We need a fast pick-and-place robot: a four-axis SCARA arm on its own pedestal. Our dealers sell to small integrators who load presses, test stations and packing lines, and they lose orders because the arms we can offer trail hoses that snag and wear. Reach is 800 mm and payload 10 kg. Top speeds are 500°/s at the shoulder, 650°/s at the elbow, 1,500 mm/s in lift and 2,500°/s in tool rotation; with the full 10 kg it may run slower. It must press down with 400 N. I want at least 180 mm of lift, ±115° at the shoulder, 300° of tool rotation each way, and picking as close as 280 mm to its own axis.

It bolts to our existing stands: four M12 on a 190 mm square, and two 8 mm dowels 200 mm apart, 60 mm behind the axis. Keep the base within 260 mm wide and 300 mm deep, cabinet plug aside, the height under 950 mm and the mass under 45 kg. Our cabinet stays: 220 V, up to 2,350 W of servo motors, and a cable ending in a size 16B heavy-duty hood with four pegs. The tool face is ISO 9409-1-31.5-4-M5, and the tool needs two 4 mm air lines and an eight-core cable. Nothing may hang outside the arm. IP54. The load must stay up when power fails, a setter must be able to release the lift at the arm, and the robot must know its position at switch-on.

We'll build 300 a year, for years. It sells in the middle of the market, so cost counts, but not ahead of pace and uptime. We do our own machining, assembly and testing, and have the usual foundries, moulders, sheet-metal and plating shops, printers, board makers, and dealers in drives and bearings.

---

**What the loads ask**

Pressing with 400 N at full stretch tilts the shoulder with 400 × 0.8 = 320 N·m and the elbow with 400 × 0.42 = 168 N·m. The lift carries about 11.2 kg with its shaft and collar, or 110 N.

Speed is harder. With the shoulder at 500°/s (8.73 rad/s) and the elbow bent 90°, 10 kg alone asks 10 × 0.38 × 0.42 × 8.73² = 122 N·m of the elbow, and I estimate 210 N·m with the forearm's own mass. A drive for that would make the forearm heavier still. The brief allows a slower pace with full load, so the controller lowers speed with payload and elbow angle.

**Arm lengths and a harness inside**

The links are 380 and 420 mm. With the elbow at 145° the tool axis comes to 244 mm from the shoulder axis.

An ordinary servo with a solid reducer on each joint would be cheaper, but it fills the axis and pushes the hoses outside. So both joints get a hollow drive: a frameless motor round a steel rotor shaft, a hat-type strain wave reducer whose crossed roller bearing carries the arm, and a steel sleeve, fixed to the motor's cover, through the middle. The sleeve bores are 27 mm at the shoulder and 22 mm at the elbow, for bundles of 20 and 18 mm.

**Shoulder and elbow drives**

The shoulder has a 1,000 W motor and a size 32 reducer, the elbow 750 W and size 25, both 50:1. The motor rides on the moving side, so it turns 51 times per joint turn: 500°/s is 83.3 rpm, or 4,250 rpm at the motor; the elbow's 650°/s needs 5,525 rpm. Motor torque gives 3.2 × 51 = 163 N·m and 2.4 × 51 = 122 N·m. I hold the joints to the reducers' ratings: 99 N·m rated and 280 peak, and 51 and 127.

Sixteen M5 on a 100 mm circle hold the shoulder's output. At peak each carries 280 / 0.05 / 16 = 350 N by friction.

The wave generator is rigid and bears about 0.02 mm off centre. Its fits are turned fine and paired by gauge to 0.006 mm, which adds up to 0.015 mm at worst, before the run-out of shaft and bearings. Only 0.005 mm is left for that, and normal bearings can take more, so their accuracy class has still to be set. The pairing costs assembly time.

**One shaft for lift and rotation**

A separate screw beside a spline shaft needs a crosshead with over 200 mm of travel, and the forearm is only about 200 mm deep, so the tower would have to cover the screw as well. I use one hollow 20 mm shaft with ball-screw and spline grooves, lead 20 mm, and turn its two nuts. The tool's lines run down its 14 mm bore. A tower covers it when raised.

Lift: a 400 W motor drives the screw nut by belt, 24 to 32 teeth. Force is 2π × 1.27 × 32/24 / 0.020 = 532 N before friction, so I rate it at 400 N. At 1,500 mm/s the motor turns 6,000 rpm. The 1.5 N·m brake on its pulley holds 628 N by the same sum, against 110 N.

Rotation: a 200 W motor needs 10:1. In one step from a 16-tooth pinion the nut's pulley would have 160 teeth and be 255 mm across, on a nose about 120 mm wide. Two belts, 16 to 64 and 20 to 50 teeth, fit. At the peak of 18 N·m the second pulls 18 / 0.0398 = 452 N, hence its 25 mm width. This motor has its own brake, or the load would screw the shaft down through the braked lift nut.

**Castings and covers at 300 a year**

Pedestal, inner link and forearm chassis are sand castings in A356. Cut from solid, the link alone would start as a block of about 593 × 200 × 224 mm, some 70 kg. Sand suits cored, closed shapes at this volume, and asks for draft, even walls and machining stock on the seats. The link's beam is a closed box with 6 mm walls. With the elbow at 90°, pressing twists its small end at 168,000 / (2 × 4,400 × 6) = 3 MPa, so pressing doesn't set the wall; an end stop's blow has still to be worked out.

The six covers are moulded in PC-ABS. Years of production must repay the moulds. In return the rims are repeatable for foam gaskets, which are squeezed from 3 to 2 mm. Screws tighten on metal limiters, standoffs or washers, so the plastic isn't crushed.

Flat plates are laser-cut, mostly steel; only the screw nut's is milled, because it locates the nut. Pulleys, motor housings and spacers are aluminium, turned from bar or tube. Rotor shafts and sleeves are steel, to be hardened and ground where seals run.

**End stops**

A lug on each lower casting meets a soft aluminium block 2° past the range. The block crushes and is replaced. I estimate that the shoulder's takes about 350 J and the elbow's 81 J, to be tested. The empty arm and its rotor carry about 375 J at 500°/s, so the shoulder's block may fall just short. An empty forearm and its rotor carry about 157 J at 650°/s, so the elbow depends on the controller braking near its limits; an unbraked hit at that speed would damage reducer and covers. A safe halt of the loaded arm at top speed is therefore missed. Lugs and blocks have yet to be resized for it, which may cost some of the spare swing. The elbow can give up only about 5° before a pick at 280 mm is out of reach, so whether its larger block fits and spares the reducer is still to be shown.

The lift stops on polyurethane rings, 3 mm past each end of its 200 mm stroke. The upper blow goes through the spline nut into the chassis, not into the nose cover.

**Harness, air and signals**

Clips hold the bundle on each side of each joint. At the shoulder 367 mm is free, so 130° makes 354° of twist per metre, against 360° allowed. That margin is thin: the harness must pass a twist test, or its clips move further apart. At the elbow about 630 mm gives 230° per metre.

Air lines and tool cable end at a port plate under the tower. Three short lines arch from there down the shaft to a socket; they wear, and are exchanged alone. One board under the shoulder cap keeps the encoders' turn counts on a lithium cell. A second in the forearm serves three encoders, lift brake, lamp and release button.

**Keeping dust and splash out**

Lip seals close the joints, and gaskets the covers and the connector plate; the connector cover itself is only a guard. The shaft stays bare, with a wiper and an oiled felt ring. Its 200 mm stroke displaces 314 mm² × 200 mm = 63 cm³ of air, which two breathers pass.

**Assembly and service**

Each hollow drive is built and run on the bench, then enters its casting from below. The link goes on the pedestal; its output screws are tightened from inside the pedestal. The forearm is completed with nuts, belts and motors, set on the link and screwed through the elbow opening. The tested harness is then drawn in with its plugs on, and the covers close the arm. Motor plates and countershaft housing slide in slots to tension the belts. The shoulder is regreased in place; the elbow's grease ports are under its lid. Ground keys set shoulder and elbow to zero.

**Check against the brief**

- Reach 800 mm: met.
- Payload 10 kg: met for lifting and holding, at reduced speed. At full shoulder speed with the shaft right down, 10 kg pulls sideways with 10 × 0.8 × 8.73² = 610 N on 283 mm of shaft: at least 290 MPa and 3.7 mm of sway, before the shaft's grooves and the payload's own length are counted. Heavy parts are therefore raised before crossing, and the controller caps the arm's speed by load and shaft height, at limits still to be worked out.
- Four top speeds: geared for, for one axis at a time and light loads; the suppliers have yet to allow these motor and reducer speeds, and reducer heating is to be tested.
- Pace and uptime: not shown; cycle time at the reduced speeds, and the life of reducers, belts and nuts in that cycle, have to be worked out.
- Pressing 400 N: met by the lift's rating; the reducers' tilting limits are to be confirmed with the supplier.
- Lift 200 mm, shoulder ±130°, nearest pick 244 mm: met. Behind the base the tool could strike the cabinet's plug and cable, so a barred zone has yet to be set in the controller.
- Tool rotation ±300°: met by the drive. It twists the three lines in the shaft. Under a tower 80 mm lower they would be about 0.68 m long and twist by 300 / 0.68 = 441° per metre, more than the harness is allowed. The tower's height gives them 0.84 m, and turning stops at the 300° asked: 300 / 0.84 = 357° per metre. That is barely under the harness's 360°, so their life is to be tested.
- Stand's bolts and dowels: met, by four 13.5 mm holes on a 190 mm square and two reamed 8 mm holes 200 mm apart, 60 mm behind the axis. Tool face: met in threads, pin, inner pilot and outside. The collar is 58 mm across to hold its clamp screw, and a tool that centres on the outside wouldn't fit that, so the lowest 10 mm are turned down to the standard's 40. Cabinet plug: met in size and pegs, missed in contacts and air couplings: those in the cabinet's hood must still be listed, and the socket matched to them. The buyer must also say whether the cabinet can limit speed, bar zones and short windings as this arm needs.
- Base 228 mm wide, 260 mm deep over the connector cover; height 916 mm: met.
- Mass: about 40 kg by estimate; to be weighed.
- 220 V, 1,000 + 750 + 400 + 200 = 2,350 W: met.
- Tool lines, nothing outside the arm: met, if the tool carries a plug that matches the socket in the shaft; the buyer is to be asked.
- IP54: to be tested.
- Load held without power: met while the belts are whole, since both brakes act through them. A snapped belt would drop the load. That hazard stays open until brakes on the two nuts themselves, or another catch, are worked out. The manual must also have the belts changed at half the life that they show on test, and forbid reaching under a load that isn't propped. Shoulder and elbow have no brakes and can be pushed by hand.
- Lift release at the arm: missed without power. The button works only while the cabinet is live, in manual mode with the enabling switch held. The setter must support the load, since its weight can turn the screw nut; the controller keeps the motor's windings shorted during release, so that the load sinks slowly. Freeing the brake without power takes a sealed hand lever, whose grip on the brake, way out through the hood and return to rest have still to be worked out.
- Position at switch-on: met while the cell lasts; its life has to be worked out from the encoders' standby current.
- 300 a year at a mid-market cost: processes chosen for it; not costed.

The castings are used without heat treatment, which gives up strength. The thick metal under the link's rim is hard to feed, so I'd section the first castings there.

The model that follows has no hand lever, larger end stops or brakes on the nuts, and its main socket's contacts are assumed. All four must be settled before its release.

design.py (build123d, millimetres) builds the pieces and their assembly, and ends with product, the parts list, where each made piece names the folder of its shop programs. Its other words: bodies: what moves as one, the first standing still; joins: how the copies of a body hold; joints: a tree, each at 0 in the pose drawn; holds_by: the pair that keeps a setting, or hand, or load; stops: copies that meet at the end of a range; couples: gears, screws, belts and cables; cables: drawn only; order: each copy with the way it comes from, and how far; show: about six seconds of the product at work; stands: false if it is held, hung or bolted down; mounted: what a wall, door or bench holds; in_place: wound, tied or threaded where it sits; carries: the load of its use; yearly: how many are made in a year; spec: the ratings, loads, sizes and flows of such a product; drives: what moves each axis; tools: tool points with their payload; unit: two parts of one bought reducer or screw; tolerances: datums, sizes and fits that matter, by piece. Part 1 of 4:

FILE: design.py
"""High-speed four-axis SCARA, 800 mm reach, pedestal version. Castings and covers keep their heights above the floor."""

import math
from dataclasses import dataclass, field
from functools import cache

from build123d import *


# ================================================================ sizes
LINK, FOREARM = 380, 420
J1_RANGE, J2_RANGE, OVERTRAVEL = 130, 145, 2
STROKE, RUN_ON, LEAD, REDUCTION = 200, 3, 20, 50  # the lift's stops lie RUN_ON past each end of its stroke

PITCH = {3: 0.5, 4: 0.7, 5: 0.8, 6: 1, 8: 1.25, 12: 1, 15: 1}  # M12 and M15 are fine threads
CLEAR = {3: 3.4, 4: 4.5, 5: 5.5}
STOCK, LEAD_IN = 2, 0.5
CAST_WALL, COVER_WALL = 6, 3
GASKET, SQUEEZED = 3, 2  # closed-cell EPDM foam
LIMITER = {3: 6, 4: 7}  # by screw: the spacers that take the screws' load off gaskets and plastic
LIMITER_FLANGE, LIMITER_FLANGE_T, LIMITER_PLAY, THIN_LIMITER = 9, 1, 0.2, {3: 5, 4: 6}  # the flanged ones go through the wells' floors, the thin ones through hood and tower
TIGHT = 0.012  # m5 on bearing journals, whose bearings have clearance C3 for it; m6 on dowels
# The fits that centre a wave generator are fine-turned and paired by gauge to a play of SNUG. At worst hub and register add 0.003 each, the lower bearing's seat
# 0.003 x 1.7, the upper one's and the end shield's pilot 0.006 x 0.7: 0.015 off centre, where a rigid generator bears 0.02.
SNUG, SNUG_LAND = 0.006, 3
WELL, WELL_FLOOR, WELL_WALL = LIMITER_FLANGE + 0.6, COVER_WALL, 2.2  # the covers' screw wells
WELL_HOLE, WELL_SEAT = LIMITER[4] + LIMITER_PLAY, WELL_FLOOR + LIMITER_FLANGE_T
BOARD_T = 1.6
WASHER, INSERT = (3.2, 7, 0.5), (4, 5)  # M3: ISO 7089, and a heat-set insert's diameter and length


def circle_of(d, count, start=0):
    return [(d / 2 * math.cos(a), d / 2 * math.sin(a)) for a in (math.radians(start + 360 * k / count) for k in range(count))]


def pairs(*spots):
    return [(x, side * y) for x, y in spots for side in (1, -1)]


def around(centre, spots):
    return [(centre[0] + x, centre[1] + y) for x, y in spots]


@dataclass
class Holes:
    """Like holes in a face that looks along `way` and lies at `at`; spots are on the other two axes."""

    name: str
    way: str
    at: float
    spots: list
    d: float
    depth: float
    kind: str = "through"  # or blind, flat (a counterbore), reamed, tapped (blind), threaded (tapped through)
    frame: Location = field(default_factory=Location)

    def places(self, above=0):
        """Each hole's place, z outward, so far above the face."""
        axis, sign = "XYZ".index(self.way[1]), 1 if self.way[0] == "+" else -1
        out = [sign * (k == axis) for k in range(3)]
        return [self.frame * Location(Plane((*spot[:axis], self.at + sign * above, *spot[axis:]), z_dir=out)) for spot in self.spots]

    @property
    def drill(self):
        return self.d - PITCH[self.d] if self.kind in ("tapped", "threaded") else round(self.d - 0.2, 1) if self.kind == "reamed" else self.d

    @property
    def drill_depth(self):
        return self.depth + (2 * PITCH[self.d] if self.kind == "tapped" else self.kind == "reamed")


# ---------------------------------------------------------------- the two hollow drives
SEAT_H, DECK, JOINT_GAP = 9, 15, 1
SEAL_W, BEARING_W, INPUT_SEAL_W, WAVE_SPRING = 7, 7, 6, 2
ROTOR_SEAL_Z, ROTOR_SEAL_W, BUSH_L, BUSH_FLANGE = 21, 4, 8, 2
REGISTER = 1.5  # the motor housing's spigot in the flexspline's brim
O_CORD, O_GROOVE, O_GROOVE_DEPTH = 1.5, 2, 1.15
STATOR_SEAT, WINDING, STATOR_SLOTS, POLES = 23, 6, 12, 10
WINDING_GAP, SHIELD_PILOT = 2, 3  # air between the end turns and earthed metal; how far the end shield enters the housing
SHIELD_H, SHIELD_TOP, ENCODER_H, COVER_TOP, COVER_LID, SLEEVE_FLANGE, SLEEVE_WALL = 8, 10, 10, 34, 5, 4, 1.5
WEB_LOW, WEB_TOP = 5, 9  # the wave generator's web
CLAMP_SPAN, CLAMP_POST, CLAMP_T, CLAMP_BEND = 56, 12, 3, 3
PLATE_POSTS = [circle_of(CLAMP_SPAN, 1, angle)[0] for angle in (180, -40, 40)]
CLIP_W, CLIP_WALL, CLIP_BAND, CLIP_TABS, CLIP_ARM, CLIP_Z = 15, 2.5, 12, 1.6, 22, 50.5  # rubber-lined P-clips, DIN 3016; CLIP_Z is over a plug plate's underside
LEAD_HOLE, ENCODER_LEAD = 8, 31
ENCODER_PLUG, PLUG_FRONT, PLUG_EAR, PLUG_EAR_T = (28, 11, 10), 20, 3.5, 2  # a plug is long, wide and high when mated
ZERO_KEY, ZERO_SLOT_H, ZERO_SLOT_IN = 4.5, 6, 5
# A lug on each joint's spigot runs in a rebate of the link over it, and OVERTRAVEL past the range it meets a buffer of soft aluminium, which is upset at about 125 MPa
LUG_ROOT, LUG_EDGE, REBATE_CORNER = 4.5, 1.5, 3.2


@dataclass(frozen=True)
class Joint:
    """A hat-type strain wave reducer under a frameless motor. seam, seat, deck, neck and ledge count from the floor, the other heights from the seat."""

    seam: float
    swing: float
    flange: float
    race: float
    spline: float
    mesh: float
    spline_h: float
    race_h: float
    brim_h: float
    flange_h: float
    ledge_h: float
    outer_circle: float
    inner_circle: float
    screw: int
    spigot: float
    outside: float
    seal: float
    seal_w: float
    o_ring: float
    spigot_h: float
    rebate: float
    stop_radius: float
    stop_angle: float  # from the lug's middle to that of the buffer that it touches
    buffer: tuple  # long, wide
    can: float
    stator: float
    air_gap: float
    stack: float
    journal: float
    bearing: float
    preload: float  # newtons: the wave spring holds the rotor down against the wave generator's thrust
    sleeve: float
    bush: float
    bundle: float
    power_plug: tuple

    seat = property(lambda j: j.seam + SEAT_H)
    deck = property(lambda j: j.seat - DECK)
    neck = property(lambda j: j.seam + JOINT_GAP)
    base = property(lambda j: j.spline_h + j.race_h + j.brim_h)
    ledge = property(lambda j: j.seat + j.base + j.flange_h)
    low_bearing = property(lambda j: j.base + INPUT_SEAL_W + 2)
    iron = property(lambda j: j.base + STATOR_SEAT)
    top = property(lambda j: j.iron + j.stack + WINDING + WINDING_GAP + SHIELD_PILOT)
    high_bearing = property(lambda j: j.top - SHIELD_PILOT)
    lid = property(lambda j: j.top + COVER_TOP)
    bore = property(lambda j: j.sleeve + 2)
    pilot = property(lambda j: j.flange + 0.1)  # for the whole drive, whose motor is centred in the reducer itself
    input_seal = property(lambda j: j.journal + 10)
    sleeve_seal = property(lambda j: j.sleeve + 12)
    rotor_seal = property(lambda j: j.sleeve + 7)
    power_lead = property(lambda j: j.stator / 2 - 7)
    clip_face = property(lambda j: j.bundle / 2 + CLIP_WALL)
    buffer_t = property(lambda j: j.spigot_h - JOINT_GAP)
    buffer_angle = property(lambda j: 180 + j.swing + OVERTRAVEL + j.stop_angle)
    holding_screws = property(lambda j: circle_of(j.outer_circle, 12)[:6:5])  # unevenly spaced: their heads let the drive into its casting one way only
    can_screws = property(lambda j: circle_of((j.can + j.stator) / 2, 6))
    outer_screws = property(lambda j: circle_of(j.outer_circle, 12, 15))
    inner_screws = property(lambda j: circle_of(j.inner_circle, 16))
    generator_screws = property(lambda j: circle_of((j.journal + j.bore) / 2, 6))
    encoder_screws = property(lambda j: circle_of(j.bearing + 9, 4, 45))
    sleeve_screws = property(lambda j: circle_of(j.sleeve + 10, 3, 0))


SHOULDER = Joint(seam=220, swing=J1_RANGE, flange=142, race=118, spline=110, mesh=82, spline_h=15, race_h=24, brim_h=4, flange_h=8, ledge_h=13,
                 outer_circle=132, inner_circle=100, screw=5, spigot=130, outside=169, seal=122, seal_w=5, o_ring=86,
                 spigot_h=16, rebate=162, stop_radius=74.5, stop_angle=25, buffer=(30, 10),
                 can=118, stator=104, air_gap=69, stack=45, journal=45, bearing=58, preload=330, sleeve=30, bush=34, bundle=20, power_plug=(42, 18, 15))  # size 32, bearings 6809
ELBOW = Joint(seam=432, swing=J2_RANGE, flange=110, race=92, spline=85, mesh=64, spline_h=12, race_h=20, brim_h=3, flange_h=7, ledge_h=12,
              outer_circle=102, inner_circle=77, screw=4, spigot=100, outside=135, seal=95, seal_w=4, o_ring=67,
              spigot_h=13, rebate=127, stop_radius=59, stop_angle=17, buffer=(12, 8),
              can=92, stator=80, air_gap=56, stack=40, journal=40, bearing=52, preload=200, sleeve=25, bush=28, bundle=18, power_plug=(36, 14, 10))  # size 25, bearings 6808


def output_holes(j, x=0):
    return Holes("output screws", "+Z", j.seat, around((x, 0), j.inner_screws), CLEAR[j.screw], DECK)


def ledge_holes(j):
    return [Holes("reducer screws", "-Z", j.ledge, j.outer_screws, j.screw, j.ledge_h, "threaded"), Holes("holding screws' heads", "-Z", j.ledge, j.holding_screws, 6, 3.5, "blind")]


def housing_holes(j):
    return [Holes("reducer screws", "-Z", j.base, j.outer_screws, CLEAR[j.screw], j.flange_h), Holes("holding screws", "-Z", j.base, j.holding_screws, CLEAR[3], j.flange_h),
            Holes("end shield", "+Z", j.top, j.can_screws, 3, 8, "tapped")]


def rotor_holes(j):
    return [Holes("wave generator", "-Z", WEB_TOP, j.generator_screws, 3, 8, "tapped")]


def shield_holes(j):
    return [Holes("cover screws", "+Z", j.top + SHIELD_H, j.can_screws, CLEAR[3], SHIELD_H),
            Holes("encoder", "+Z", j.top + SHIELD_TOP, j.encoder_screws, 3, 7.5, "tapped"),
            Holes("motor lead", "+Z", j.top + SHIELD_TOP, [(0, -j.power_lead)], 7, SHIELD_TOP + 3)]


def cover_holes(j):
    return [Holes("cover screws", "+Z", j.lid, j.can_screws, CLEAR[3], COVER_TOP - SHIELD_H),
            Holes("sleeve", "+Z", j.lid, j.sleeve_screws, 3, COVER_LID, "threaded"),
            Holes("plug plate", "+Z", j.lid, PLATE_POSTS, 4, COVER_LID, "threaded"),
            Holes("leads", "+Z", j.lid, [(0, -j.power_lead), (0, ENCODER_LEAD)], LEAD_HOLE, COVER_LID)]


def sleeve_holes(j):
    return [Holes("screws", "+Z", j.lid + SLEEVE_FLANGE, j.sleeve_screws, CLEAR[3], SLEEVE_FLANGE)]


def plug_spots(j):
    """The middles of the power plug and of the encoder plug on the plate over a drive."""
    return (PLUG_FRONT + j.power_plug[0] / 2, -j.power_lead), (-PLUG_FRONT - ENCODER_PLUG[0] / 2, ENCODER_LEAD)


def plug_ears(size):
    return pairs((0, size[1] / 2 + PLUG_EAR))


def plug_holes(j):
    return Holes("plugs", "+Z", CLAMP_T, [ear for middle, size in zip(plug_spots(j), (j.power_plug, ENCODER_PLUG)) for ear in around(middle, plug_ears(size))], 3, CLAMP_T, "threaded")


def clip_holes(j, *spots):
    return Holes("clips", "+Y", -j.clip_face, spots, 5, CLAMP_T, "threaded")


# ---------------------------------------------------------------- pedestal; a plan is half an outline as (x, y, corner radius), a row is (z, plan)
FOOT, FOOT_H, FOOT_CORNER, FOOT_BOLTS = 228, 20, 20, 190
COLUMN_LOW, COLUMN_TOP = 93, 89  # radii
SKIRT = [(FOOT_H - 1, [(-108, 102, 66), (100, 102, 66)]), (170, [(-95, 94, 68), (90, 94, 68)])]
SKIRT_EDGE = [(-130, 10, 0), (62, 10, 0), (-14, 165, 14), (-130, 141, 0)]
PAD = [(FOOT_H - 1, [(0, 52, 10), (99, 52, 12)]), (202, [(0, 43, 10), (95, 43, 10)]), (210, [(0, 36, 10), (78, 36, 10)])]
PAD_FACE, PAD_FOOT, SOCKET_Z = 93, 32, 118
WINDOW = (46, 128, 7)  # behind the connector plate
BASE_MOUTH, BASE_LID, BASE_LID_T, BASE_RECESS = 146, 172, 2, 7
FOOT_HOLES = Holes("foot bolts", "-Z", 0, pairs((FOOT_BOLTS / 2, FOOT_BOLTS / 2), (-FOOT_BOLTS / 2, FOOT_BOLTS / 2)), 13.5, FOOT_H)  # M12
FOOT_SEATS = Holes("bolt seats", "+Z", FOOT_H, FOOT_HOLES.spots, 26, 1.5, "flat")  # DIN 974-1, for an ISO 7089 washer
FOOT_DOWELS = Holes("dowels", "-Z", 0, pairs((60, 100)), 8, 10, "reamed")
BASE_LID_HOLES = Holes("base lid", "-Z", BASE_RECESS, circle_of(160, 6, 30), 4, 8, "tapped")
EARTH_HOLE = Holes("earth screw", "-Z", SHOULDER.deck, [(30, 0)], 4, 8, "tapped")
CLAMP_FRAME = Pos(Z=SHOULDER.deck) * Rot(180, 0, -100)  # the harness clamp hangs from the deck, turned so that its clip's screw faces the window
CLAMP_DROP, CLAMP_SIDES, CLAMP_FOOT, CLAMP_SCREWS = 148.5, (-38, -17), 21, [(-28, 0), (-28, 14)]
CLAMP_HOLES = Holes("harness clamp", "+Z", 0, CLAMP_SCREWS, 4, 8, "tapped", CLAMP_FRAME)
DRAIN_ANGLE, DRAIN_FALL = 3.5 * 360 / len(SHOULDER.inner_screws), 20  # J1's old grease runs out between two output screws, down to the pedestal's far side
DRAIN_FRAME = Rot(Z=DRAIN_ANGLE) * Pos(36, 0, SHOULDER.seat - 3.5) * Rot(Y=DRAIN_FALL)
DRAIN_PORT = Holes("drain port", "+Z", SHOULDER.seat, [tuple(DRAIN_FRAME.position)[:2]], 6, 6, "flat")
DRAIN_WAY = Holes("drain", "+X", 54, [(0, 0)], 4, 53, "blind", DRAIN_FRAME)
DRAIN_HOLE = Holes("drain plug", "+X", DRAIN_WAY.at, [(0, 0)], 6, 9, "tapped", DRAIN_FRAME)
DRAIN_SEAT = Holes("drain plug's seat", "+X", DRAIN_WAY.at + 6, [(0, 0)], 12, 6, "flat", DRAIN_FRAME)
PLATE_T, PLATE_SCREWS = 3, pairs((28.5, 22), (-28.5, 22), (28.5, 66), (-28.5, 66))
PLATE_HOLES = Holes("connector plate", "+X", PAD_FACE, around((0, SOCKET_Z), PLATE_SCREWS), 4, 9, "tapped")
GUARD, GUARD_H, GUARD_END, GUARD_DRAFT = (76, 156, 17), 48, 32, 1.5  # the red cap: wide, long and the radius of its sides; deep; the radius of its ends; degrees
GUARD_SCREWS, GUARD_POST, GUARD_WELL = pairs((0, 69)), (4.2, 25), 7.4  # two screws in its back, on clinched standoffs
GUARD_SEAT = GUARD_POST[1] - PLATE_T
SOCKET_FLANGE, SOCKET_CUT, SOCKET_SCREWS = (45, 117, 5), (35, 86, 2), [(y, z) for z in (51.5, -51.5) for y in (16, -16)]  # heavy-duty connector, size 16B
SOCKET_FACE, SOCKET_BACK, CLINCH = PLATE_T + SQUEEZED, 26, 5.4
SOCKET_BODY, SOCKET_H, LEVER_PIVOT, LEVER_PIN, LEVER_T, LEVER_PLAY, LEVER_SWING = (43, 93, 5), 27, (30, 15), 6, 2.5, 0.5, 30
LEVER_BOW = (61, 8.5)  # how far an open lever reaches, and its corners
LEVER_SIDE = [(25, 9, 4), (LEVER_BOW[0], 13, 0), (LEVER_BOW[0], 25, 0), (46, 27, 4), (38, 41, 4), (28, 41, 1.5), (28, 37, 1), (35, 37, 2.5), (35, 31.5, 2.5), (27, 31.5, 1.5)]  # its hook takes the hood's 5 mm peg

# ---------------------------------------------------------------- inner link, about the shoulder axis
LINK_PARTING, LINK_TOP, SHOULDER_RIM, RIM_W, RIM_H = 382, 410, 438, 15, 10
CAP_RIM = [(-110, 97, 72), (133, 87, 48)]
DRUM = [(224, [(-70, 78, 68), (84, 84, 74)]), (256, [(-78, 80, 72), (106, 86, 62)]), (263, [(-94, 92, 76), (111, 86.5, 59)]),
        (290, [(-99, 95, 74), (131, 87.5, 50)]), (LINK_PARTING, [(-114, 100, 72), (141, 90, 48)]), (SHOULDER_RIM, CAP_RIM)]
BEAM = [(-LINK, 55, 356, 376, 33), (-40, 95, 321, 347, 60)]  # x, half width, keel, crease, half keel
POCKET_FLOOR = 266
BEAM_THROAT = [(403, [(-120, 80, 60), (0, 80, 20)]), (419, [(-104, 78, 55), (0, 78, 20)])]  # inside, the beam's roof rises with its blend into the shoulder, so that the wall stays even
FEED_RIB = [(366, [(133, 12, 3), (145, 12, 3)]), (LINK_PARTING, [(125, 14, 4), (145, 14, 4)]), (SHOULDER_RIM, [(119, 14, 4), (145, 14, 4)])]  # inside the rear wall, it feeds the rim from the gate
BARREL_RADIUS, BARREL_BULGE, BARREL_BLEND, DRUM_BLEND = 72, 1.5, 12, 16
LID_Z, LID_TILT, LID_MOUTH = 363, 9, 104
LID_EDGE, LID_EDGE_ARC = 143, 260  # the seat's edge is broken on this circle, as far round as the beam leaves it free
LID_FRAME = Pos(-LINK, 0, LID_Z) * Rot(0, LID_TILT, 0)
LID_RADIUS, LID_H, LID_SCREWS = 69, 31, circle_of(121, 4, 45)
LID_HOLES = Holes("elbow lid", "-Z", 0, LID_SCREWS, 4, 9, "tapped", LID_FRAME)
CAP_HOLES = Holes("shoulder cap", "+Z", SHOULDER_RIM, pairs((-83, 67), (113, 69)), 4, 7.1, "tapped")
CAP = [(SHOULDER_RIM + SQUEEZED, CAP_RIM), (450, [(-109, 96.5, 72), (132, 86.5, 48)]), (466, [(-97, 91, 68), (129, 84, 46)]),
       (474, [(-91, 88, 66), (122, 80, 44)]), (525, [(-52, 70, 50), (104, 66, 38)])]
CAP_NOTCH = 453  # above it the rear wells are open to the side, where the steep wall would run out to a feather edge
LINK_EARTH = Holes("earth screw", "+Z", SHOULDER_RIM, [(20, 70)], 4, 8.1, "tapped")
ELBOW_PORTS = Holes("grease ports", "-Z", ELBOW.deck, around((-LINK, 0), circle_of(54, 2, 55)), 6, DECK, "threaded")  # J2's inlet and drain
GUIDE_SCREWS, GUIDE_HOLE = circle_of(CLAMP_SPAN, 2), 28
GUIDE_HOLES = Holes("harness guide", "-Z", ELBOW.deck, around((-LINK, 0), GUIDE_SCREWS), 4, 8, "tapped")
ARCH_TOP, ARCH_X, ARCH_LEAN = 485, (-52, -78), 37  # under the cap the harness turns over, and leans down to the beam
ARCH_BEND = Pos(ARCH_X[0], ELBOW.clip_face - SHOULDER.clip_face, ARCH_TOP) * Rot(Y=180 + ARCH_LEAN)
ARCH_CLIP = ARCH_BEND * Pos(Z=24)
BATTERY_BOARD, BATTERY_AT, BATTERY_SCREWS, BOARD_POST = (76, 64), (68, 18), pairs((34, 28), (-34, 28)), 10  # under the cap, on J1's plug plate
CELL, CELL_PEGS = (0, 14), [(23.25, -6), (-23.25, 6)]  # holder for an AA cell
BATTERY_PLUGS = {"cabinet": (-13, -21), "trunk": (15, -21), "J1 encoder": (-31, -7)}
BATTERY_HOLES = Holes("board posts", "+Z", CLAMP_T, around(BATTERY_AT, BATTERY_SCREWS), 3, CLAMP_T, "threaded")
LIFTING_HOLE = Holes("lifting eye", "+Z", LINK_TOP, [(-150, 0)], 8, 14, "tapped")
ZERO_BLOCK, ZERO_SPAN = (28, 11, ZERO_KEY - 0.02), 16
J1_ZERO_POCKET = (3, 258, 40, 52, 10)  # x, z, wide, high, corner
J1_ZERO_HOLES = Holes("zero block", "-Y", -82, around((J1_ZERO_POCKET[0], 242), [(ZERO_SPAN / 2, 0), (-ZERO_SPAN / 2, 0)]), 4, 7.5, "tapped")
GREASE_HOLE = Holes("grease plug", "-Y", J1_ZERO_HOLES.at, [(-3, 274)], 6, 11.2, "threaded")
GREASE_WAY = [Holes("grease way", "-Y", -SHOULDER.flange / 2, [(GREASE_HOLE.spots[0][0], SHOULDER.base + 3)], 2.5, 18, "blind"),
              Holes("grease way", "-Z", SHOULDER.base - REGISTER, [(GREASE_HOLE.spots[0][0], 16 - SHOULDER.flange / 2)], 2.5, 3 + REGISTER, "blind")]  # through the motor's flange into the reducer

# ---------------------------------------------------------------- forearm, about the elbow axis
NOSE = -FOREARM
FLOOR, RIM, ROOF, HUMP, TOWER_TOP, NOSE_LOW = 447, 533, 646, 692, 916, 398
SEAM, LEDGE, KEEL_Z = RIM - 5, 3.5, FLOOR + 1.5  # the hood stands on a ledge, round a lip that reaches up to RIM


def arm(front=0, side=0, rear=0):
    """Half the forearm's plan, drawn in by so much at its front, sides and rear."""
    return [(NOSE - 58 + front, 59 - side, 40 - min(front, side)), (115 - rear, 96 - side, 50 - min(rear, side))]


TUB = [(FLOOR, arm(3, 2.5, 24)), (513, arm(0.6, 0.6, 3)), (SEAM, arm())]
TUB_ROOM = [(FLOOR, arm(12, 13.5, 31)), (513, arm(10, 10, 10)), (RIM, arm(9, 7, 7))]
KEEL = [(-500, KEEL_Z, 0), (45, KEEL_Z, 0), (130, 474, 0), (130, 600, 0), (-500, 600, 0)]
FACETS = [([(-262, 536), (-366, 440), (130, 440), (130, 536)], 0.5, 5),
          ([(-164, 486), (-196, 440), (130, 440), (130, 515)], 3.5, 8.5)]  # corners on the side, depth at the rim and at the floor
HOOD = [(SEAM + SQUEEZED, arm()), (541, arm(0.3, 0.3, 0.3)), (547, arm(0.7, 1, 4)), (700, arm(10, 15, 30))]
HOOD_FACET = [(-388, HOOD[0][0], 0.5), (-269, HOOD[0][0], -1.5), (-234, 563, 2.3)]  # x, z, depth: the chassis' first crease runs on into the hood
HOOD_CREST = [(-500, 500, 0), (140, 500, 0), (140, 656, 0), (35, HUMP, 140), (-92, HUMP, 35), (-146, 600, 14), (-280, 628, 40), (-500, 566, 0)]
HOOD_DECK = [(550, [(NOSE - 52, 53.5, 34), (-40, 80, 20)]), (ROOF, [(NOSE - 44, 46, 27), (-40, 72, 20)])]
HOOD_BLEND = 4  # the radius where the deck meets crest and hump
HOOD_SCREWS = {ROOF: pairs((NOSE + 26, 41)), HUMP: pairs((-30, 58), (18, 60))}  # the front posts stand beside the nut's pulley, where the lift belt can't flap
DIMPLE, DIMPLE_DEPTH, SEAL_WASHER = 10, 3, 1
LAMP, LAMP_THREAD = (-4, 38), 16
TOWER_WALL, TOWER_EDGE, TOWER_ROOT = 2.5, 7, ROOF - COVER_WALL - SQUEEZED
TOWER = [(TOWER_ROOT, [(-37, 27, 18), (88, 27, 16)]), (770, [(-29, 24.5, 15), (85, 24.5, 14)]), (TOWER_TOP, [(-25, 21.5, 13), (69, 21.5, 13)])]
# The tower goes up through the hood's mouth from inside. Its shoulder presses a gasket against the roof, and its four ears are screwed to bosses under it
TOWER_SHOULDER, TOWER_BLEND, TOWER_PLAY = [(-40, 30.5, 21.5), (91.5, 30.5, 19.5)], 1.3, 0.2
TOWER_SCREWS, TOWER_EAR, TOWER_EAR_T, TOWER_BOSS = pairs((-8, 36), (62, 36)), [(-10, -7.5, 0), (10, -7.5, 0), (5, 5, 4), (-5, 5, 4)], 4, 8.5
TOWER_SEAT = ROOF - COVER_WALL - INSERT[1] - 1
TOWER_FOOT = TOWER_SEAT - TOWER_EAR_T
NOSE_RIM = [(-53, 53.5, 36), (150, 61, 25)]
NOSE_COVER = [(FLOOR - SQUEEZED, NOSE_RIM), (NOSE_LOW, [(-51, 52, 35), (140, 59, 24)])]
NOSE_SCREWS = pairs((-35.5, 38), (122, 52))
NOSE_SEAL = (35, 42, 4)
VENT_SPOTS = [(-192, 50), (-244, 50)]  # two breathers under the forearm pass the air that the shaft displaces
VENT_SEATS = Holes("breathers' seats", "-Z", KEEL_Z, VENT_SPOTS, 20, 1.5, "flat")
PANEL, PANEL_X, PANEL_Z, PANEL_SCREWS, BUTTON_Z = (28, 54, 6), NOSE - 52, 492, [(8, 0), (-8, 0)], 14
PANEL_WALL = 8.5
PANEL_HOLES = Holes("nose panel", "-X", PANEL_X, around((0, PANEL_Z), PANEL_SCREWS), 3, 6, "tapped")
PANEL_MOUTH = Holes("button", "-X", PANEL_X, [(0, PANEL_Z + BUTTON_Z)], 14, PANEL_WALL + 2)
BUTTON_HOLE = Holes("button", "+Z", PLATE_T, [(0, BUTTON_Z)], 12, PLATE_T, "threaded")
WIRE_CLIPS_X = (-348, -283, -218)  # on the chassis' wall, they keep the button's wires off the roll wheel and its belt
WIRE_CLIP_PAD, WIRE_CLIP_T, WIRE_CLIP_W, WIRE_CLIP_BORE, WIRE_CLIP_MOUTH = 13, 1, 8, 4, 1.2
WIRE_CLIP_AXIS = 2 * WIRE_CLIP_T + WIRE_CLIP_BORE / 2
J2_ZERO_POCKET = (4, 447, 40, 22, 8)
J2_ZERO_HOLES = Holes("zero block", "-Y", -66, around((J2_ZERO_POCKET[0], 451), [(ZERO_SPAN / 2, 0), (-ZERO_SPAN / 2, 0)]), 4, 7.5, "tapped")

# ---------------------------------------------------------------- shaft and tool
SHAFT, SHAFT_BORE, TOOL_FACE, TOOL_COLLAR, TOOL_COLLAR_H, SHAFT_END, SLIT = 20, 14, 262, 58, 38, 270, 1.5
TOOL_SPIGOT, TOOL_SPIGOT_H = 40 - 0.02, 10  # the collar's lower end, for tools that centre on the outside
TOOL_HOLES = [Holes("tool screws", "-Z", 0, circle_of(31.5, 4, 45), 5, 8, "tapped"),
              Holes("tool dowel", "-Z", 0, [(0, -31.5 / 2)], 5, 6, "reamed")]  # ISO 9409-1-31.5-4-M5
TOOL_SET = Holes("set screw", "+X", TOOL_COLLAR / 2, [(0, 24)], 5, (TOOL_COLLAR - SHAFT) / 2 + 0.5, "threaded", Rot(Z=45))
TOOL_HINGE = 4  # what the back cut leaves beside the bore
STOP_CAP, STOP_CAP_H, STOP_CAP_FLATS, STOP_CAP_BORE, STOP_THREAD, STOP_THREAD_L, BUMPER_H = 34, 4, 30, 10.5, 15, 14, 8
TOOL_SOCKET, TOOL_SOCKET_T, TOOL_SOCKET_L = 18, 2, 10  # its flange and its thread in the shaft's end, behind the gripper's pilot
WIPER, WIPER_H, FELT, FELT_H = 28, 5, 19, 5


def clamp_screw(d, x, z, seat, reach):
    """Counterbore, clearance and thread of a screw across a collar's slit."""
    return [Holes("head", "+Y", reach, [(x, z)], 1.5 * d + 1.5, reach - seat, "flat"), Holes("shank", "+Y", seat, [(x, z)], CLEAR[d], seat, "flat"),
            Holes("clamp thread", "+Y", 0, [(x, z)], d, reach, "threaded")]


TOOL_CLAMP = clamp_screw(5, -19, 24, 7, 26)

# ---------------------------------------------------------------- lift and roll drives
NUT, NUT_RING, NUT_FLANGE, NUT_FLANGE_H, NUT_PILOT = 43.5, 56, 72, 6, 25  # ball screw spline, size 2020
NUT_SCREWS, NUT_PULLEY_SCREWS = circle_of(64, 6), circle_of(33, 6)
SCREW_NUT, SPLINE_NUT = (48, 15, 27), (63, 9, 41)  # length, rotor beyond the flange, ring behind it
BELT_PITCH, BELT_T, PITCH_LINE, GROOVE, GROOVE_SUNK, TIP_RADIUS = 5, 1.7, 0.57, 3.2, 0.55, 0.45  # HTD 5M
BELT_W, SPLINE_BELT_W = 15, 25
HUB_H, RIB_H, RIB_OVER, TEETH_H, NUT_TEETH_H = 9, 1.5, 3, 16.5, 19
PULLEY_H = HUB_H + RIB_H + TEETH_H
LIFT_TEETH, ROLL_TEETH, SPLINE_TEETH = (24, 32), (16, 64), (20, 50)
LIFT_BELT, ROLL_BELT, SPLINE_BELT = 740, 580, 400
MOTOR, MOTOR_PILOT, MOTOR_SHAFT, MOTOR_SHAFT_L, MOTOR_FLANGE, FLAT = 60, 50, 14, 30, 7, 1  # 60 mm servo flange
MOTOR_SCREWS, MOTOR_PLUGS = circle_of(70, 4, 45), [(34.5, -11), (34.5, 1)]
LIFT_Y, ROLL_Y = 33, -31.5
LIFT_MOTOR_L, ROLL_MOTOR_L = 92, 108  # the roll motor has a brake, or the load would screw the shaft down through the braked lift nut


def pitch_d(teeth):
    return teeth * BELT_PITCH / math.pi


def tip_d(teeth):
    return round(pitch_d(teeth) - 2 * PITCH_LINE, 2)


def span(belt, teeth):
    """The centre distance that a belt of this length gives."""
    straight = belt - sum(teeth) * BELT_PITCH / 2
    return (straight + math.sqrt(straight**2 - 2 * (pitch_d(teeth[1]) - pitch_d(teeth[0])) ** 2)) / 4


COUNTER_X = round(NOSE + span(SPLINE_BELT, SPLINE_TEETH), 1)
LIFT_AT = (round(NOSE + math.sqrt(span(LIFT_BELT, LIFT_TEETH) ** 2 - LIFT_Y**2), 1), LIFT_Y)
ROLL_AT = (round(COUNTER_X + math.sqrt(span(ROLL_BELT, ROLL_TEETH) ** 2 - ROLL_Y**2), 1), ROLL_Y)
MOTOR_BOSS_Z, MOTOR_PLATE_T, PILLAR, SPACER, SPACER_L, BRAKE_PLATE_T, SLOT = 512, 5, 14, 10, 38, 3, 5
LIFT_FEET, ROLL_FEET = [(-44, -10), (-44, 20), (44, 17)], [(-44, 7), (44, 8), (44, -21)]
LIFT_PLATE = [(-55, -19, 6), (-31, -31, 6), (31, -31, 4), (31, 8, 4), (55, 8, 6), (55, 28, 6), (31, 31, 20), (-31, 31, 20), (-55, 29, 6)]
ROLL_PLATE = [(-55, -3, 6), (-31, -31, 6), (55, -31, 6), (55, 17, 6), (31, 31, 6), (-31, 31, 6), (-55, 17, 6)]
BRAKE, BRAKE_H, BRAKE_SCREWS, SQUARE, SQUARE_Z = 54, 24, circle_of(46, 3), 12, (34, 50)
BRAKE_FEET, BRAKE_EAR = [circle_of(62, 1, angle)[0] for angle in (180, -55, 55)], 11  # turned away from the roll motor
LIFT_FACE, ROLL_FACE = MOTOR_BOSS_Z + SPACER_L, MOTOR_BOSS_Z + MOTOR_PLATE_T
BRAKE_Z = LIFT_FACE + MOTOR_PLATE_T + SPACER_L + BRAKE_PLATE_T
MOTOR_HOLES = Holes("motor screws", "+Z", MOTOR_PLATE_T, MOTOR_SCREWS, 5, MOTOR_PLATE_T, "threaded")
BRAKE_FOOT_HOLES = Holes("brake spacers", "+Z", MOTOR_PLATE_T, BRAKE_FEET, 4, MOTOR_PLATE_T, "threaded")
BRAKE_HOLES = Holes("brake screws", "+Z", BRAKE_PLATE_T, BRAKE_SCREWS, 3, BRAKE_PLATE_T, "threaded")
NUT_PLATE_T, NUT_FEET, NUT_PLATE = 10, pairs((-34, 36), (40, 44)), [(-47, 44, 20), (38, 53, 20), (89, 49, 9)]
NUT_DOWELS, NUT_DOWEL, NUT_DOWEL_L = pairs((10, 42)), 5, 16
DOWEL_SLOT = (1, NUT_DOWEL + 0.04)  # between centres, wide: the plate takes its second dowel in a slot that points at the first
BRIDGE_T, BRIDGE_POST, BRIDGE_FEET, BRIDGE = 8, 43, pairs((0, 41.5)), [(-30, 27, 10), (-5, 47.5, 5), (5, 47.5, 5), (22, 26, 10), (46, 26, 6)]
BRIDGE_TOP = RIM + NUT_PLATE_T + BRIDGE_POST + BRIDGE_T
PORT_FEET, PORT_POST, PORT_T, PORT_PLATE = pairs((39, 20)), 40, 3, [(33, 26, 6), (48, 26, 6), (81, 8, 6)]  # the tool's lines are plugged in here, under the tower's mouth
PORT_HOLES = Holes("ports", "+Z", PORT_T, pairs((52, 10)) + [(71, 0)], 12, PORT_T, "threaded")
LINE_CLIP, LINE_CLIP_X, LINE_CLIP_ARM, BRIDGE_NECK = 9, 110, 15, 16  # a P-clip on the bridge's tail keeps the tool's lines off the lift belt
LINE_CLIP_HOLE = Holes("line clip", "+Z", BRIDGE_T, [(LINE_CLIP_X, LINE_CLIP_ARM)], 5, BRIDGE_T, "threaded")
BRIDGE_HOLES = [Holes("feet", "+Z", BRIDGE_T, BRIDGE_FEET, CLEAR[5], BRIDGE_T), Holes("port posts", "+Z", BRIDGE_T, PORT_FEET, 4, BRIDGE_T, "threaded"), LINE_CLIP_HOLE]
NUT_PLATE_HOLES = [Holes("feet", "+Z", NUT_PLATE_T, NUT_FEET, CLEAR[5], NUT_PLATE_T),
                   Holes("dowel", "+Z", NUT_PLATE_T, NUT_DOWELS[:1], NUT_DOWEL + 0.02, NUT_PLATE_T, "reamed"),
                   Holes("screw nut", "+Z", NUT_PLATE_T, NUT_SCREWS, 4, NUT_PLATE_T, "threaded"),
                   Holes("hood posts and bridge", "+Z", NUT_PLATE_T, around((-NOSE, 0), HOOD_SCREWS[ROOF]) + BRIDGE_FEET, 5, NUT_PLATE_T, "threaded")]
NUT_PLATE_WINDOW = (68, 28, 52, 9)  # x, long, wide, corner
LIFT_PULLEY_Z = RIM + NUT_PLATE_T + NUT_FLANGE_H + SCREW_NUT[1]
SPLINE_PULLEY_Z = FLOOR - NUT_FLANGE_H - SPLINE_NUT[1]
NUT_PULLEY_H, SPLINE_CUP, FLANGE_SPIGOT, FLANGE_SUNK, STOP_FLANGE, STOP_FLANGE_T = NUT_TEETH_H + RIB_H, 4, 44, 2, 84, 4
SPLINE_FACE = NUT_PULLEY_H + FLANGE_SUNK  # the spline pulley and the stop flange on it count downward from the nut's face
FLANGE_HOLES = Holes("stop flange", "+Z", SPLINE_FACE, circle_of(60, 4, 45), 4, 8, "tapped")
FLANGE_SCREWS = Holes("screws", "+Z", SPLINE_FACE + STOP_FLANGE_T, FLANGE_HOLES.spots, CLEAR[4], STOP_FLANGE_T)
TOP_STOP = NOSE_LOW - BUMPER_H - TOOL_FACE - TOOL_COLLAR_H
LOW_STOP = TOP_STOP - STROKE - 2 * RUN_ON
SHAFT_TOP = BRIDGE_TOP - LOW_STOP + BUMPER_H
COUNTER_PAD, COUNTER_FLANGE, COUNTER_FLANGE_H, COUNTER_NOSE, COUNTER_SCREWS = 459, 80, 6, 44, circle_of(64, 4, 45)
COUNTER_SLOT = (4, 5)  # between centres, wide
COUNTER_BEARING, COUNTER_BEARINGS, COUNTER_RING = (15, 35, 11), (442, 488), 5  # 6202
COUNTER_TOP, RETAINER, RETAINER_T = COUNTER_BEARINGS[1] + COUNTER_BEARING[2], 50, 2
RETAINER_HOLES = Holes("retainer", "+Z", COUNTER_TOP, circle_of(42.5, 3), 3, 7.5, "tapped")
PINION_Z, PINION_H = COUNTER_BEARINGS[0] - COUNTER_RING, RIB_H + SPLINE_BELT_W + 1
WHEEL_Z, WHEEL_BELL, WHEEL_DEPTH, WHEEL_H, WHEEL_HUB = ROLL_FACE - MOTOR_PLATE_T - 2 - PULLEY_H, 88, 21, 26, 20
WHEEL_WINDOWS = Holes("windows", "+Z", WHEEL_H, COUNTER_SCREWS, 20, WHEEL_H - WHEEL_DEPTH)
COUNTER_ENDS, END_WASHER = (PINION_Z - PINION_H, WHEEL_Z + WHEEL_DEPTH + WHEEL_HUB), 1.5
KEY, KEY_L, KEY_SUNK, KEYWAY = 5, 16, 3, 9.3  # DIN 6885 A on a 14 mm shaft
KEY_MIDDLES = (PINION_Z - PINION_H / 2, COUNTER_ENDS[1] - WHEEL_HUB / 2)
POST_PAD, POST, POST_STUD = 498, {ROOF: 8, HUMP: 10}, 8
POST_LENGTHS = {ROOF: ROOF - DIMPLE_DEPTH - COVER_WALL - RIM - NUT_PLATE_T, HUMP: HUMP - DIMPLE_DEPTH - COVER_WALL - POST_PAD}
ARM_BOARD, ARM_BOARD_X, ARM_BOARD_SCREWS = (46, 84), 73, pairs((-17, 37), (15, 37))
ARM_PLUGS = {"trunk": (-15, 0), "J2 encoder": (-15, 22), "J3 encoder": (11, 22), "J4 encoder": (11, -22), "brake": (-2, 34), "lamp": (-2, 23), "button": (11, 8)}
NUT_BOSSES = Holes("screw nut plate", "+Z", RIM, around((NOSE, 0), NUT_FEET), 5, 12, "tapped")
DOWEL_BOSSES = Holes("nut plate's dowels", "+Z", RIM, around((NOSE, 0), NUT_DOWELS), NUT_DOWEL - 0.02, NUT_DOWEL_L / 2, "reamed")
LIFT_BOSSES = Holes("lift motor plate", "+Z", MOTOR_BOSS_Z, around(LIFT_AT, LIFT_FEET), 5, 13, "tapped")
ROLL_BOSSES = Holes("roll motor plate", "+Z", MOTOR_BOSS_Z, around(ROLL_AT, ROLL_FEET), 5, 13, "tapped")
POST_HOLES = Holes("hood posts", "+Z", POST_PAD, HOOD_SCREWS[HUMP], 5, 10, "tapped")
BOARD_HOLES = Holes("board posts", "+Z", POST_PAD, around((ARM_BOARD_X, 0), ARM_BOARD_SCREWS), 3, 7.5, "tapped")
ARM_EARTH = Holes("earth screw", "+Z", POST_PAD, [(-50, -40)], 4, 8.1, "tapped")
COUNTER_HOLES = Holes("countershaft housing", "+Z", COUNTER_PAD, around((COUNTER_X, 0), COUNTER_SCREWS), 4, COUNTER_PAD - FLOOR, "threaded")
SPLINE_HOLES = Holes("spline nut", "-Z", FLOOR, around((NOSE, 0), NUT_SCREWS), 4, COUNTER_PAD - FLOOR, "threaded")
NOSE_HOLES = Holes("nose cover", "-Z", FLOOR, around((NOSE, 0), NOSE_SCREWS), 4, 9, "tapped")
VENT_HOLES = Holes("breathers", "-Z", KEEL_Z + VENT_SEATS.depth, VENT_SPOTS, 12, COUNTER_PAD - KEEL_Z - VENT_SEATS.depth, "threaded")
NUT_PULLEY_HOLES = [Holes("screw heads", "+Z", NUT_PULLEY_H, NUT_PULLEY_SCREWS, 8, 6.5, "flat"), Holes("screws", "+Z", NUT_PULLEY_H - 6.5, NUT_PULLEY_SCREWS, CLEAR[4], NUT_PULLEY_H - 6.5)]
HUB = 24


def set_screws(hub=HUB):
    return [Holes("set screw", way, hub / 2, [(0, HUB_H / 2)], 4, (hub - MOTOR_SHAFT) / 2 + 0.5, "threaded") for way in ("+X", "+Y")]


def grooves(teeth):
    return circle_of(tip_d(teeth) - 2 * GROOVE_SUNK, teeth)


def rim_d(teeth):
    """A pulley's diameter before its teeth are cut."""
    return round(tip_d(teeth)) + 4


def rib_d(teeth):
    return round(tip_d(teeth)) + 2 * RIB_OVER


def tip_centre(teeth):
    """The centre of the radius that leads from the gap on +x to the next tooth's tip."""
    gap, centre, apart = tip_d(teeth) / 2 - GROOVE_SUNK, tip_d(teeth) / 2 - TIP_RADIUS, GROOVE / 2 + TIP_RADIUS
    return Vector(centre, 0).rotate(Axis.Z, math.degrees(math.acos((gap**2 + centre**2 - apart**2) / (2 * gap * centre))))


# ================================================================ drawing aids
LOW, HIGH = (Align.CENTER, Align.CENTER, Align.MIN), (Align.CENTER, Align.CENTER, Align.MAX)
OVER = Rot(180, 0, 0)


def inset(corners, by):
    """Anticlockwise corners (x, y, radius), drawn in all round."""
    moved = []
    for before, (x, y, r), after in zip(corners[-1:] + corners[:-1], corners, corners[1:] + corners[:1]):
        u, v = (Vector(x, y) - Vector(*before[:2])).normalized(), (Vector(*after[:2]) - Vector(x, y)).normalized()
        shift = Vector(-u.Y - v.Y, u.X + v.X) * (by / (1 + u.dot(v)))
        moved.append((x + shift.X, y + shift.Y, r and max(r - math.copysign(1, u.cross(v).Z) * by, 1)))
    return moved


def rounding(before, corner, after, radius):
    """Where an arc of that radius leaves the first leg of a corner, its middle, and where it meets the second."""
    u, v = (before - corner).normalized(), (after - corner).normalized()
    half = math.acos(u.dot(v)) / 2
    leg = radius / math.tan(half)
    return corner + u * leg, corner + (u + v).normalized() * (radius / math.sin(half) - radius), corner + v * leg


def outline(corners, by=0):
    """The face inside rounded corners."""
    corners = inset(corners, by)
    points = [Vector(*c[:2]) for c in corners]
    arcs = [rounding(a, p, b, c[2]) for a, p, b, c in zip(points[-1:] + points[:-1], points, points[1:] + points[:1], corners)]
    edges = []
    for corner, arc, following in zip(corners, arcs, arcs[1:] + arcs[:1]):
        if corner[2]:
            edges.append(Edge.make_three_point_arc(*arc))
        edges.append(Edge.make_line(arc[2], following[0]))
    return Face(Wire(edges))


def both(half):
    return [(x, -y, r) for x, y, r in half] + half[::-1]


def oblong(wide, high, corner):
    return [(-wide / 2, high / 2, corner), (wide / 2, high / 2, corner)]


def plan(z, half, by=0):
    return outline(both(half), by).moved(Pos(Z=z))


def plans(rows, by=0):
    return [plan(z, half, by) for z, half in rows]


def across(corners, by=0):
    """A side view (x, z, radius), drawn out right across the robot."""
    return Solid.extrude(Plane.XZ.offset(-150) * outline(corners, by), (0, -300, 0))


def chamfered(points):
    """Points (diameter, z); a third number breaks that corner."""
    out = []
    for before, point, after in zip(points[-1:] + points[:-1], points, points[1:] + points[:1]):
        here = Vector(point[0] / 2, point[1])
        if len(point) == 2:
            out.append(point)
            continue
        for other in (before, after):
            end = here + (Vector(other[0] / 2, other[1]) - here).normalized() * point[2]
            out.append((round(2 * end.X, 3), round(end.Y, 3)))
    return out


def section(points, x=0):
    """Half the section of a round piece, from points (diameter, z)."""
    return Face(Wire.make_polygon([(x + d / 2, 0, z) for d, z in chamfered(points)]))


def ring(bore, outside, low, high, edge=0):
    broken = (edge,) if edge else ()
    return [(bore, low), (outside, low, *broken), (outside, high, *broken), (bore, high)]


def upright(x):
    return Axis((x, 0, 0), (0, 0, 1))


def peg(spot, low, high, d_low, d_high):
    """A drafted round boss or pin."""
    return Solid.revolve(section([(0, low), (d_low, low), (d_high, high), (0, high)]), 360, Axis.Z).moved(Pos(*spot))


def drill(*patterns):
    """Cuts holes from the part that is being built."""
    for holes in patterns:
        with Locations(holes.places()):
            Cylinder(holes.d / 2, holes.depth, align=HIGH, mode=Mode.SUBTRACT)
            if holes.drill_depth > holes.depth:
                Cylinder(holes.drill / 2, holes.drill_depth, align=HIGH, mode=Mode.SUBTRACT)


def pierce(spots, d, low, high):
    drill(Holes("", "+Z", high, spots, d, high - low))


def brink(faces):
    """The edges round a patch of faces."""
    edges = [edge for face in faces for edge in face.edges()]
    return [edge for edge in edges if sum(edge.is_same(other) for other in edges) == 1]


def corners_at(sketch, d):
    """A sketch's corners on the circle of this diameter."""
    return [v for v in sketch.vertices() if abs(math.hypot(v.X, v.Y) - d / 2) < 0.01 and abs(v.Y) > 0.01]


def turned(points, *patterns):
    with BuildPart() as piece:
        revolve(section(points), Axis.Z)
        drill(*patterns)
    return piece.part


def cut_flat(face, thickness, *patterns):
    with BuildPart() as piece:
        extrude(face, thickness, dir=(0, 0, 1))
        drill(*patterns)
    return piece.part


# ================================================================ castings
def output_seat(j):
    """What is milled away in the spigot under a joint: the circular spline's seat, and the bores for the sleeve's bush and seal."""
    top, bush = j.seam + j.spigot_h, j.seat - SEAL_W - BUSH_FLANGE
    groove = j.o_ring + O_CORD
    return [(0, j.deck - 10), (j.bush, j.deck - 10), (j.bush, bush, LEAD_IN), (j.sleeve_seal, bush), (j.sleeve_seal, j.seat, LEAD_IN),
            (groove - O_GROOVE, j.seat), (groove - O_GROOVE, j.seat - O_GROOVE_DEPTH), (groove + O_GROOVE, j.seat - O_GROOVE_DEPTH), (groove + O_GROOVE, j.seat),
            (j.spline, j.seat), (j.spline, top, LEAD_IN), (j.spline + 4, top), (0, top + 1)]

def spigot_plan(j):
    """The spigot with its stop lug, whose flanks meet the buffers square."""
    tip = j.rebate - 2 * JOINT_GAP
    with BuildSketch() as flat:
        Circle(tip / 2)
        for side in (1, -1):
            with Locations(Rot(Z=180 + side * j.stop_angle) * Pos(0, side * (tip - j.buffer[0] / 2))):
                Rectangle(2 * tip, 2 * tip, mode=Mode.SUBTRACT)
        Circle(j.spigot / 2)
        fillet(corners_at(flat, j.spigot), LUG_ROOT)
        fillet(corners_at(flat, tip), LUG_EDGE)
    return flat.face()


def raw_spigot(j, x=0):
    """Spigot and lug as cast."""
    low, high, half = j.seam - 1, j.seam + j.spigot_h + STOCK, spigot_plan(j).vertices().sort_by(Axis.X)[0]
    lug = [(-j.rebate / 2 - STOCK, abs(half.Y) + 2 * STOCK, 4), (-j.spline / 2, abs(half.Y) + 2 * STOCK, 1)]
    return [peg((x, 0), low, high, j.spigot + 2 * STOCK + 1.2, j.spigot + 2 * STOCK),
            Solid.make_loft([plan(low, lug, -0.5).outer_wire(), plan(high, lug).outer_wire()], ruled=True).moved(Pos(x, 0))]


def round_spigot(j, x=0):
    """What is milled away round and over the spigot."""
    with BuildPart() as spigot:
        extrude(spigot_plan(j), j.spigot_h, dir=(0, 0, 1))
        chamfer(spigot.edges().group_by(Axis.Z)[-1], LEAD_IN)
    with BuildPart() as waste:
        Cylinder(j.spigot / 2 + 30, j.spigot_h + 10, align=LOW)
        add(spigot.part, mode=Mode.SUBTRACT)
    return waste.part.moved(Pos(x, 0, j.seam))


def deck_recess(j):
    return ring(0, j.inner_circle + 12, j.deck - 6, j.deck)


def drive_seat(j):
    """What is milled away in the link over a joint: its end face, and the bores for reducer and motor."""
    return [(0, j.neck - 5), (j.flange + 45, j.neck - 5), (j.flange + 45, j.neck), (j.pilot, j.neck, LEAD_IN),
            (j.pilot, j.ledge), (j.can + 1, j.ledge), (j.can + 1, j.ledge + j.ledge_h + 1), (0, j.ledge + j.ledge_h + 1)]


def drive_core(j):
    """The cored opening that those bores are cut from, with its print."""
    return [(0, j.neck - 32), (j.flange - 2 * STOCK - 2, j.neck - 32), (j.flange - 2 * STOCK, j.neck - STOCK), (j.flange - 2 * STOCK - 2, j.ledge - STOCK),
            (j.can - 3, j.ledge - STOCK), (j.can - 4, j.ledge + j.ledge_h + 2), (0, j.ledge + j.ledge_h + 2)]


def rebate_plan(j):
    """The rebate in which the stop lug runs; each flat end backs a buffer."""
    with BuildSketch() as backing:
        Circle(j.rebate)
        for side in (1, -1):
            with Locations(Rot(Z=side * j.buffer_angle) * Pos(0, side * (j.buffer[0] / 2 - 2 * j.rebate))):
                Rectangle(4 * j.rebate, 4 * j.rebate, mode=Mode.SUBTRACT)
    with BuildSketch() as flat:
        Circle(j.rebate / 2)
        add(backing.sketch, mode=Mode.SUBTRACT)
        fillet(corners_at(flat, j.rebate), REBATE_CORNER)
    return flat.face()


def stop_groove(j):
    return Solid.extrude(rebate_plan(j).moved(Pos(Z=j.neck)), (0, 0, j.spigot_h))


def stop_boss(j, x=0):
    """The metal under a stop lug."""
    return peg((x - j.stop_radius, 0), j.seam - 2 * j.spigot_h, j.seam, 1.6 * j.spigot_h, 1.6 * j.spigot_h + 2)


def zero_slot(j, low, x=0):
    """At the back of a joint, on both sides of its gap: the zero block enters the two slots together only at zero"""
    with BuildPart() as slot:
        with BuildSketch(Plane.XY.offset(low)):
            with Locations((x + j.outside / 2 + ZERO_SLOT_IN, 0)):
                SlotOverall(4 * ZERO_SLOT_IN, ZERO_KEY)
        extrude(amount=ZERO_SLOT_H)
    return slot.part


def side_pocket(pocket, y):
    x, z, *size = pocket
    return Solid.extrude(Plane.XZ.offset(-y) * outline(both(oblong(*size))).moved(Pos(x, z)), (0, -25, 0))


@cache
def pedestal_outside():
    """As cast, with stock on the foot, the top and the connector pad."""
    j, foot = SHOULDER, oblong(FOOT, FOOT, FOOT_CORNER)
    with BuildPart() as skirt:
        loft(plans(SKIRT), ruled=True)
        add(across(SKIRT_EDGE), mode=Mode.INTERSECT)
    with BuildPart() as body:
        loft([plan(-STOCK, foot), plan(FOOT_H - 8, foot, 0.5), plan(FOOT_H, foot, 6)], ruled=True)
        revolve(section([(0, FOOT_H - 1), (2 * COLUMN_LOW, FOOT_H - 1), (2 * COLUMN_TOP, j.seam - 5), (2 * COLUMN_TOP - 10, j.seam + STOCK), (0, j.seam + STOCK)]), Axis.Z)
        add(raw_spigot(j))
        add(skirt.part)
        loft(plans(PAD), ruled=True)
    return body.part


@cache
def pedestal_core():
    """The room inside"""
    roof = SHOULDER.deck - STOCK
    with BuildPart() as skirt:  # cored up to its slanted top, so that no lump is left there
        loft(plans([(FOOT_H + 1, [(-100, 94, 59), (10, 94, 40)]), (165, [(-88, 87, 60), (10, 87, 36)])]), ruled=True)
        add(across(SKIRT_EDGE, CAST_WALL + 2), mode=Mode.INTERSECT)
    with BuildPart() as core:
        revolve(section([(0, -45), (BASE_MOUTH - 3, -45), (BASE_MOUTH, FOOT_H), (2 * COLUMN_LOW - 14, FOOT_H + 6), (2 * COLUMN_TOP - 14, roof - 16), (122, roof), (0, roof)]), Axis.Z)
        add(skirt.part)
        loft(plans([(40, [(0, 38, 8), (80, 38, 8)]), (190, [(0, 35, 8), (79, 35, 8)])]), ruled=True)
        add(stop_boss(SHOULDER), mode=Mode.SUBTRACT)
    return core.part


def make_pedestal():
    j = SHOULDER
    outside, core, cuts = pedestal_outside(), pedestal_core(), [round_spigot(j), zero_slot(j, j.seam - ZERO_SLOT_H)]
    with BuildPart() as pedestal:
        add(outside)
        add(core, mode=Mode.SUBTRACT)
        split(bisect_by=Plane.XY, keep=Keep.TOP)
        revolve(section(ring(0, BASE_LID + 1, -1, BASE_RECESS)), Axis.Z, mode=Mode.SUBTRACT)
        chamfer(pedestal.edges().group_by(Axis.Z)[0], LEAD_IN)
        revolve(section(output_seat(j)), Axis.Z, mode=Mode.SUBTRACT)
        revolve(section(deck_recess(j)), Axis.Z, mode=Mode.SUBTRACT)
        add(cuts, mode=Mode.SUBTRACT)
        with Locations((PAD_FACE, 0, PAD_FOOT)):
            Box(20, 110, j.seam - PAD_FOOT, align=(Align.MIN, Align.CENTER, Align.MIN), mode=Mode.SUBTRACT)
        with BuildSketch(Plane.YZ.offset(PAD_FACE)):
            with Locations((0, SOCKET_Z)):
                RectangleRounded(*WINDOW)
        extrude(amount=-16, mode=Mode.SUBTRACT)
        drill(FOOT_HOLES, FOOT_SEATS, FOOT_DOWELS, BASE_LID_HOLES, EARTH_HOLE, PLATE_HOLES, CLAMP_HOLES, output_holes(j))
        drill(DRAIN_PORT, DRAIN_SEAT, DRAIN_HOLE, DRAIN_WAY)
    return pedestal.part


def beam_sections(by=0):
    faces = []
    for x, half, keel, crease, flat in BEAM:
        side = [(flat, keel, 14), (half - 1.5, crease, 12), (half, LINK_PARTING, 0), (half - 1.3, LINK_TOP, 9)]
        if by:
            del side[2]
        faces.append(Plane.YZ.offset(x) * outline(side + [(-y, z, r) for y, z, r in side[::-1]], by))
    return faces


def under_lid(lift, d=150):
    return peg((0, 0), -60, lift, d, d).moved(LID_FRAME)


@cache
def link_outside():
    """As cast, with stock on the neck, the rim and both ends of the elbow barrel."""
    j, waist = ELBOW, BARREL_BULGE - BARREL_RADIUS
    with BuildPart() as body:
        loft(beam_sections(), ruled=True)
        with BuildSketch(Plane.XZ.shift_origin((-LINK, 0, 0))):
            with BuildLine():
                side = ThreePointArc((waist, 2 * LINK_PARTING - j.seam + 4), (-BARREL_RADIUS, LINK_PARTING), (waist, j.seam - 4))
                Polyline(side @ 1, (5 - BARREL_RADIUS, j.seam + STOCK), (0, j.seam + STOCK), (0, (side @ 0).Y), side @ 0)
            make_face()
        revolve(axis=upright(-LINK))
        fillet(body.edges(Select.NEW), BARREL_BLEND)
        add(raw_spigot(j, -LINK))
        add(under_lid(-STOCK, 180), mode=Mode.SUBTRACT)
        loft(plans(DRUM) + [plan(SHOULDER_RIM + STOCK, CAP_RIM, 0.2)], ruled=True)
        fillet(body.edges(Select.NEW), DRUM_BLEND)
        add(peg((0, 0), SHOULDER.neck - STOCK, 280, SHOULDER.outside, SHOULDER.outside + 2.4))
    return body.part


@cache
def link_core():
    """The room in shoulder, beam and elbow barrel"""
    floor, roof, room = SHOULDER.ledge + SHOULDER.ledge_h, ELBOW.deck - STOCK, 2 * (BARREL_RADIUS - 7)
    with BuildPart() as pocket:
        loft([plan(POCKET_FLOOR, DRUM[2][1], 6), plan(floor + 1, DRUM[3][1], 7)], ruled=True)
        split(bisect_by=Plane.YZ.offset(48), keep=Keep.TOP)
        add(peg((0, 0), 260, floor + 2, 162, 158), mode=Mode.SUBTRACT)
    with BuildPart() as core:
        loft(beam_sections(CAST_WALL), ruled=True)
        revolve(section([(0, 340), (room, 340), (room - 2, roof - 15), (room - 28, roof), (0, roof)], -LINK), upright(-LINK))
        add(under_lid(14), mode=Mode.SUBTRACT)
        add(peg((-LINK, 0), 315, 395, LID_MOUTH - 2, LID_MOUTH + 1))
        loft([plan(floor, DRUM[3][1], CAST_WALL), plan(*DRUM[4], CAST_WALL), plan(SHOULDER_RIM - RIM_H, CAP_RIM, CAST_WALL)], ruled=True)
        loft(plans(BEAM_THROAT), ruled=True)
        loft([plan(SHOULDER_RIM - RIM_H - 1, CAP_RIM, RIM_W), plan(SHOULDER_RIM + 35, CAP_RIM, RIM_W + 1)], ruled=True)
        add([stop_boss(ELBOW, -LINK), peg(LIFTING_HOLE.spots[0], LINK_TOP - LIFTING_HOLE.depth - 8, LINK_TOP, 20, 24)], mode=Mode.SUBTRACT)
        add(peg(LINK_EARTH.spots[0], SHOULDER_RIM - RIM_H - 5, SHOULDER_RIM + STOCK, 16, 17), mode=Mode.SUBTRACT)
        loft(plans(FEED_RIB), ruled=True, mode=Mode.SUBTRACT)
        add(pocket.part)
        add(peg((0, 0), SHOULDER.neck - 32, floor + 2, SHOULDER.can - 14, SHOULDER.can - 4))  # the neck is cast thick to feed the ledge
    return core.part
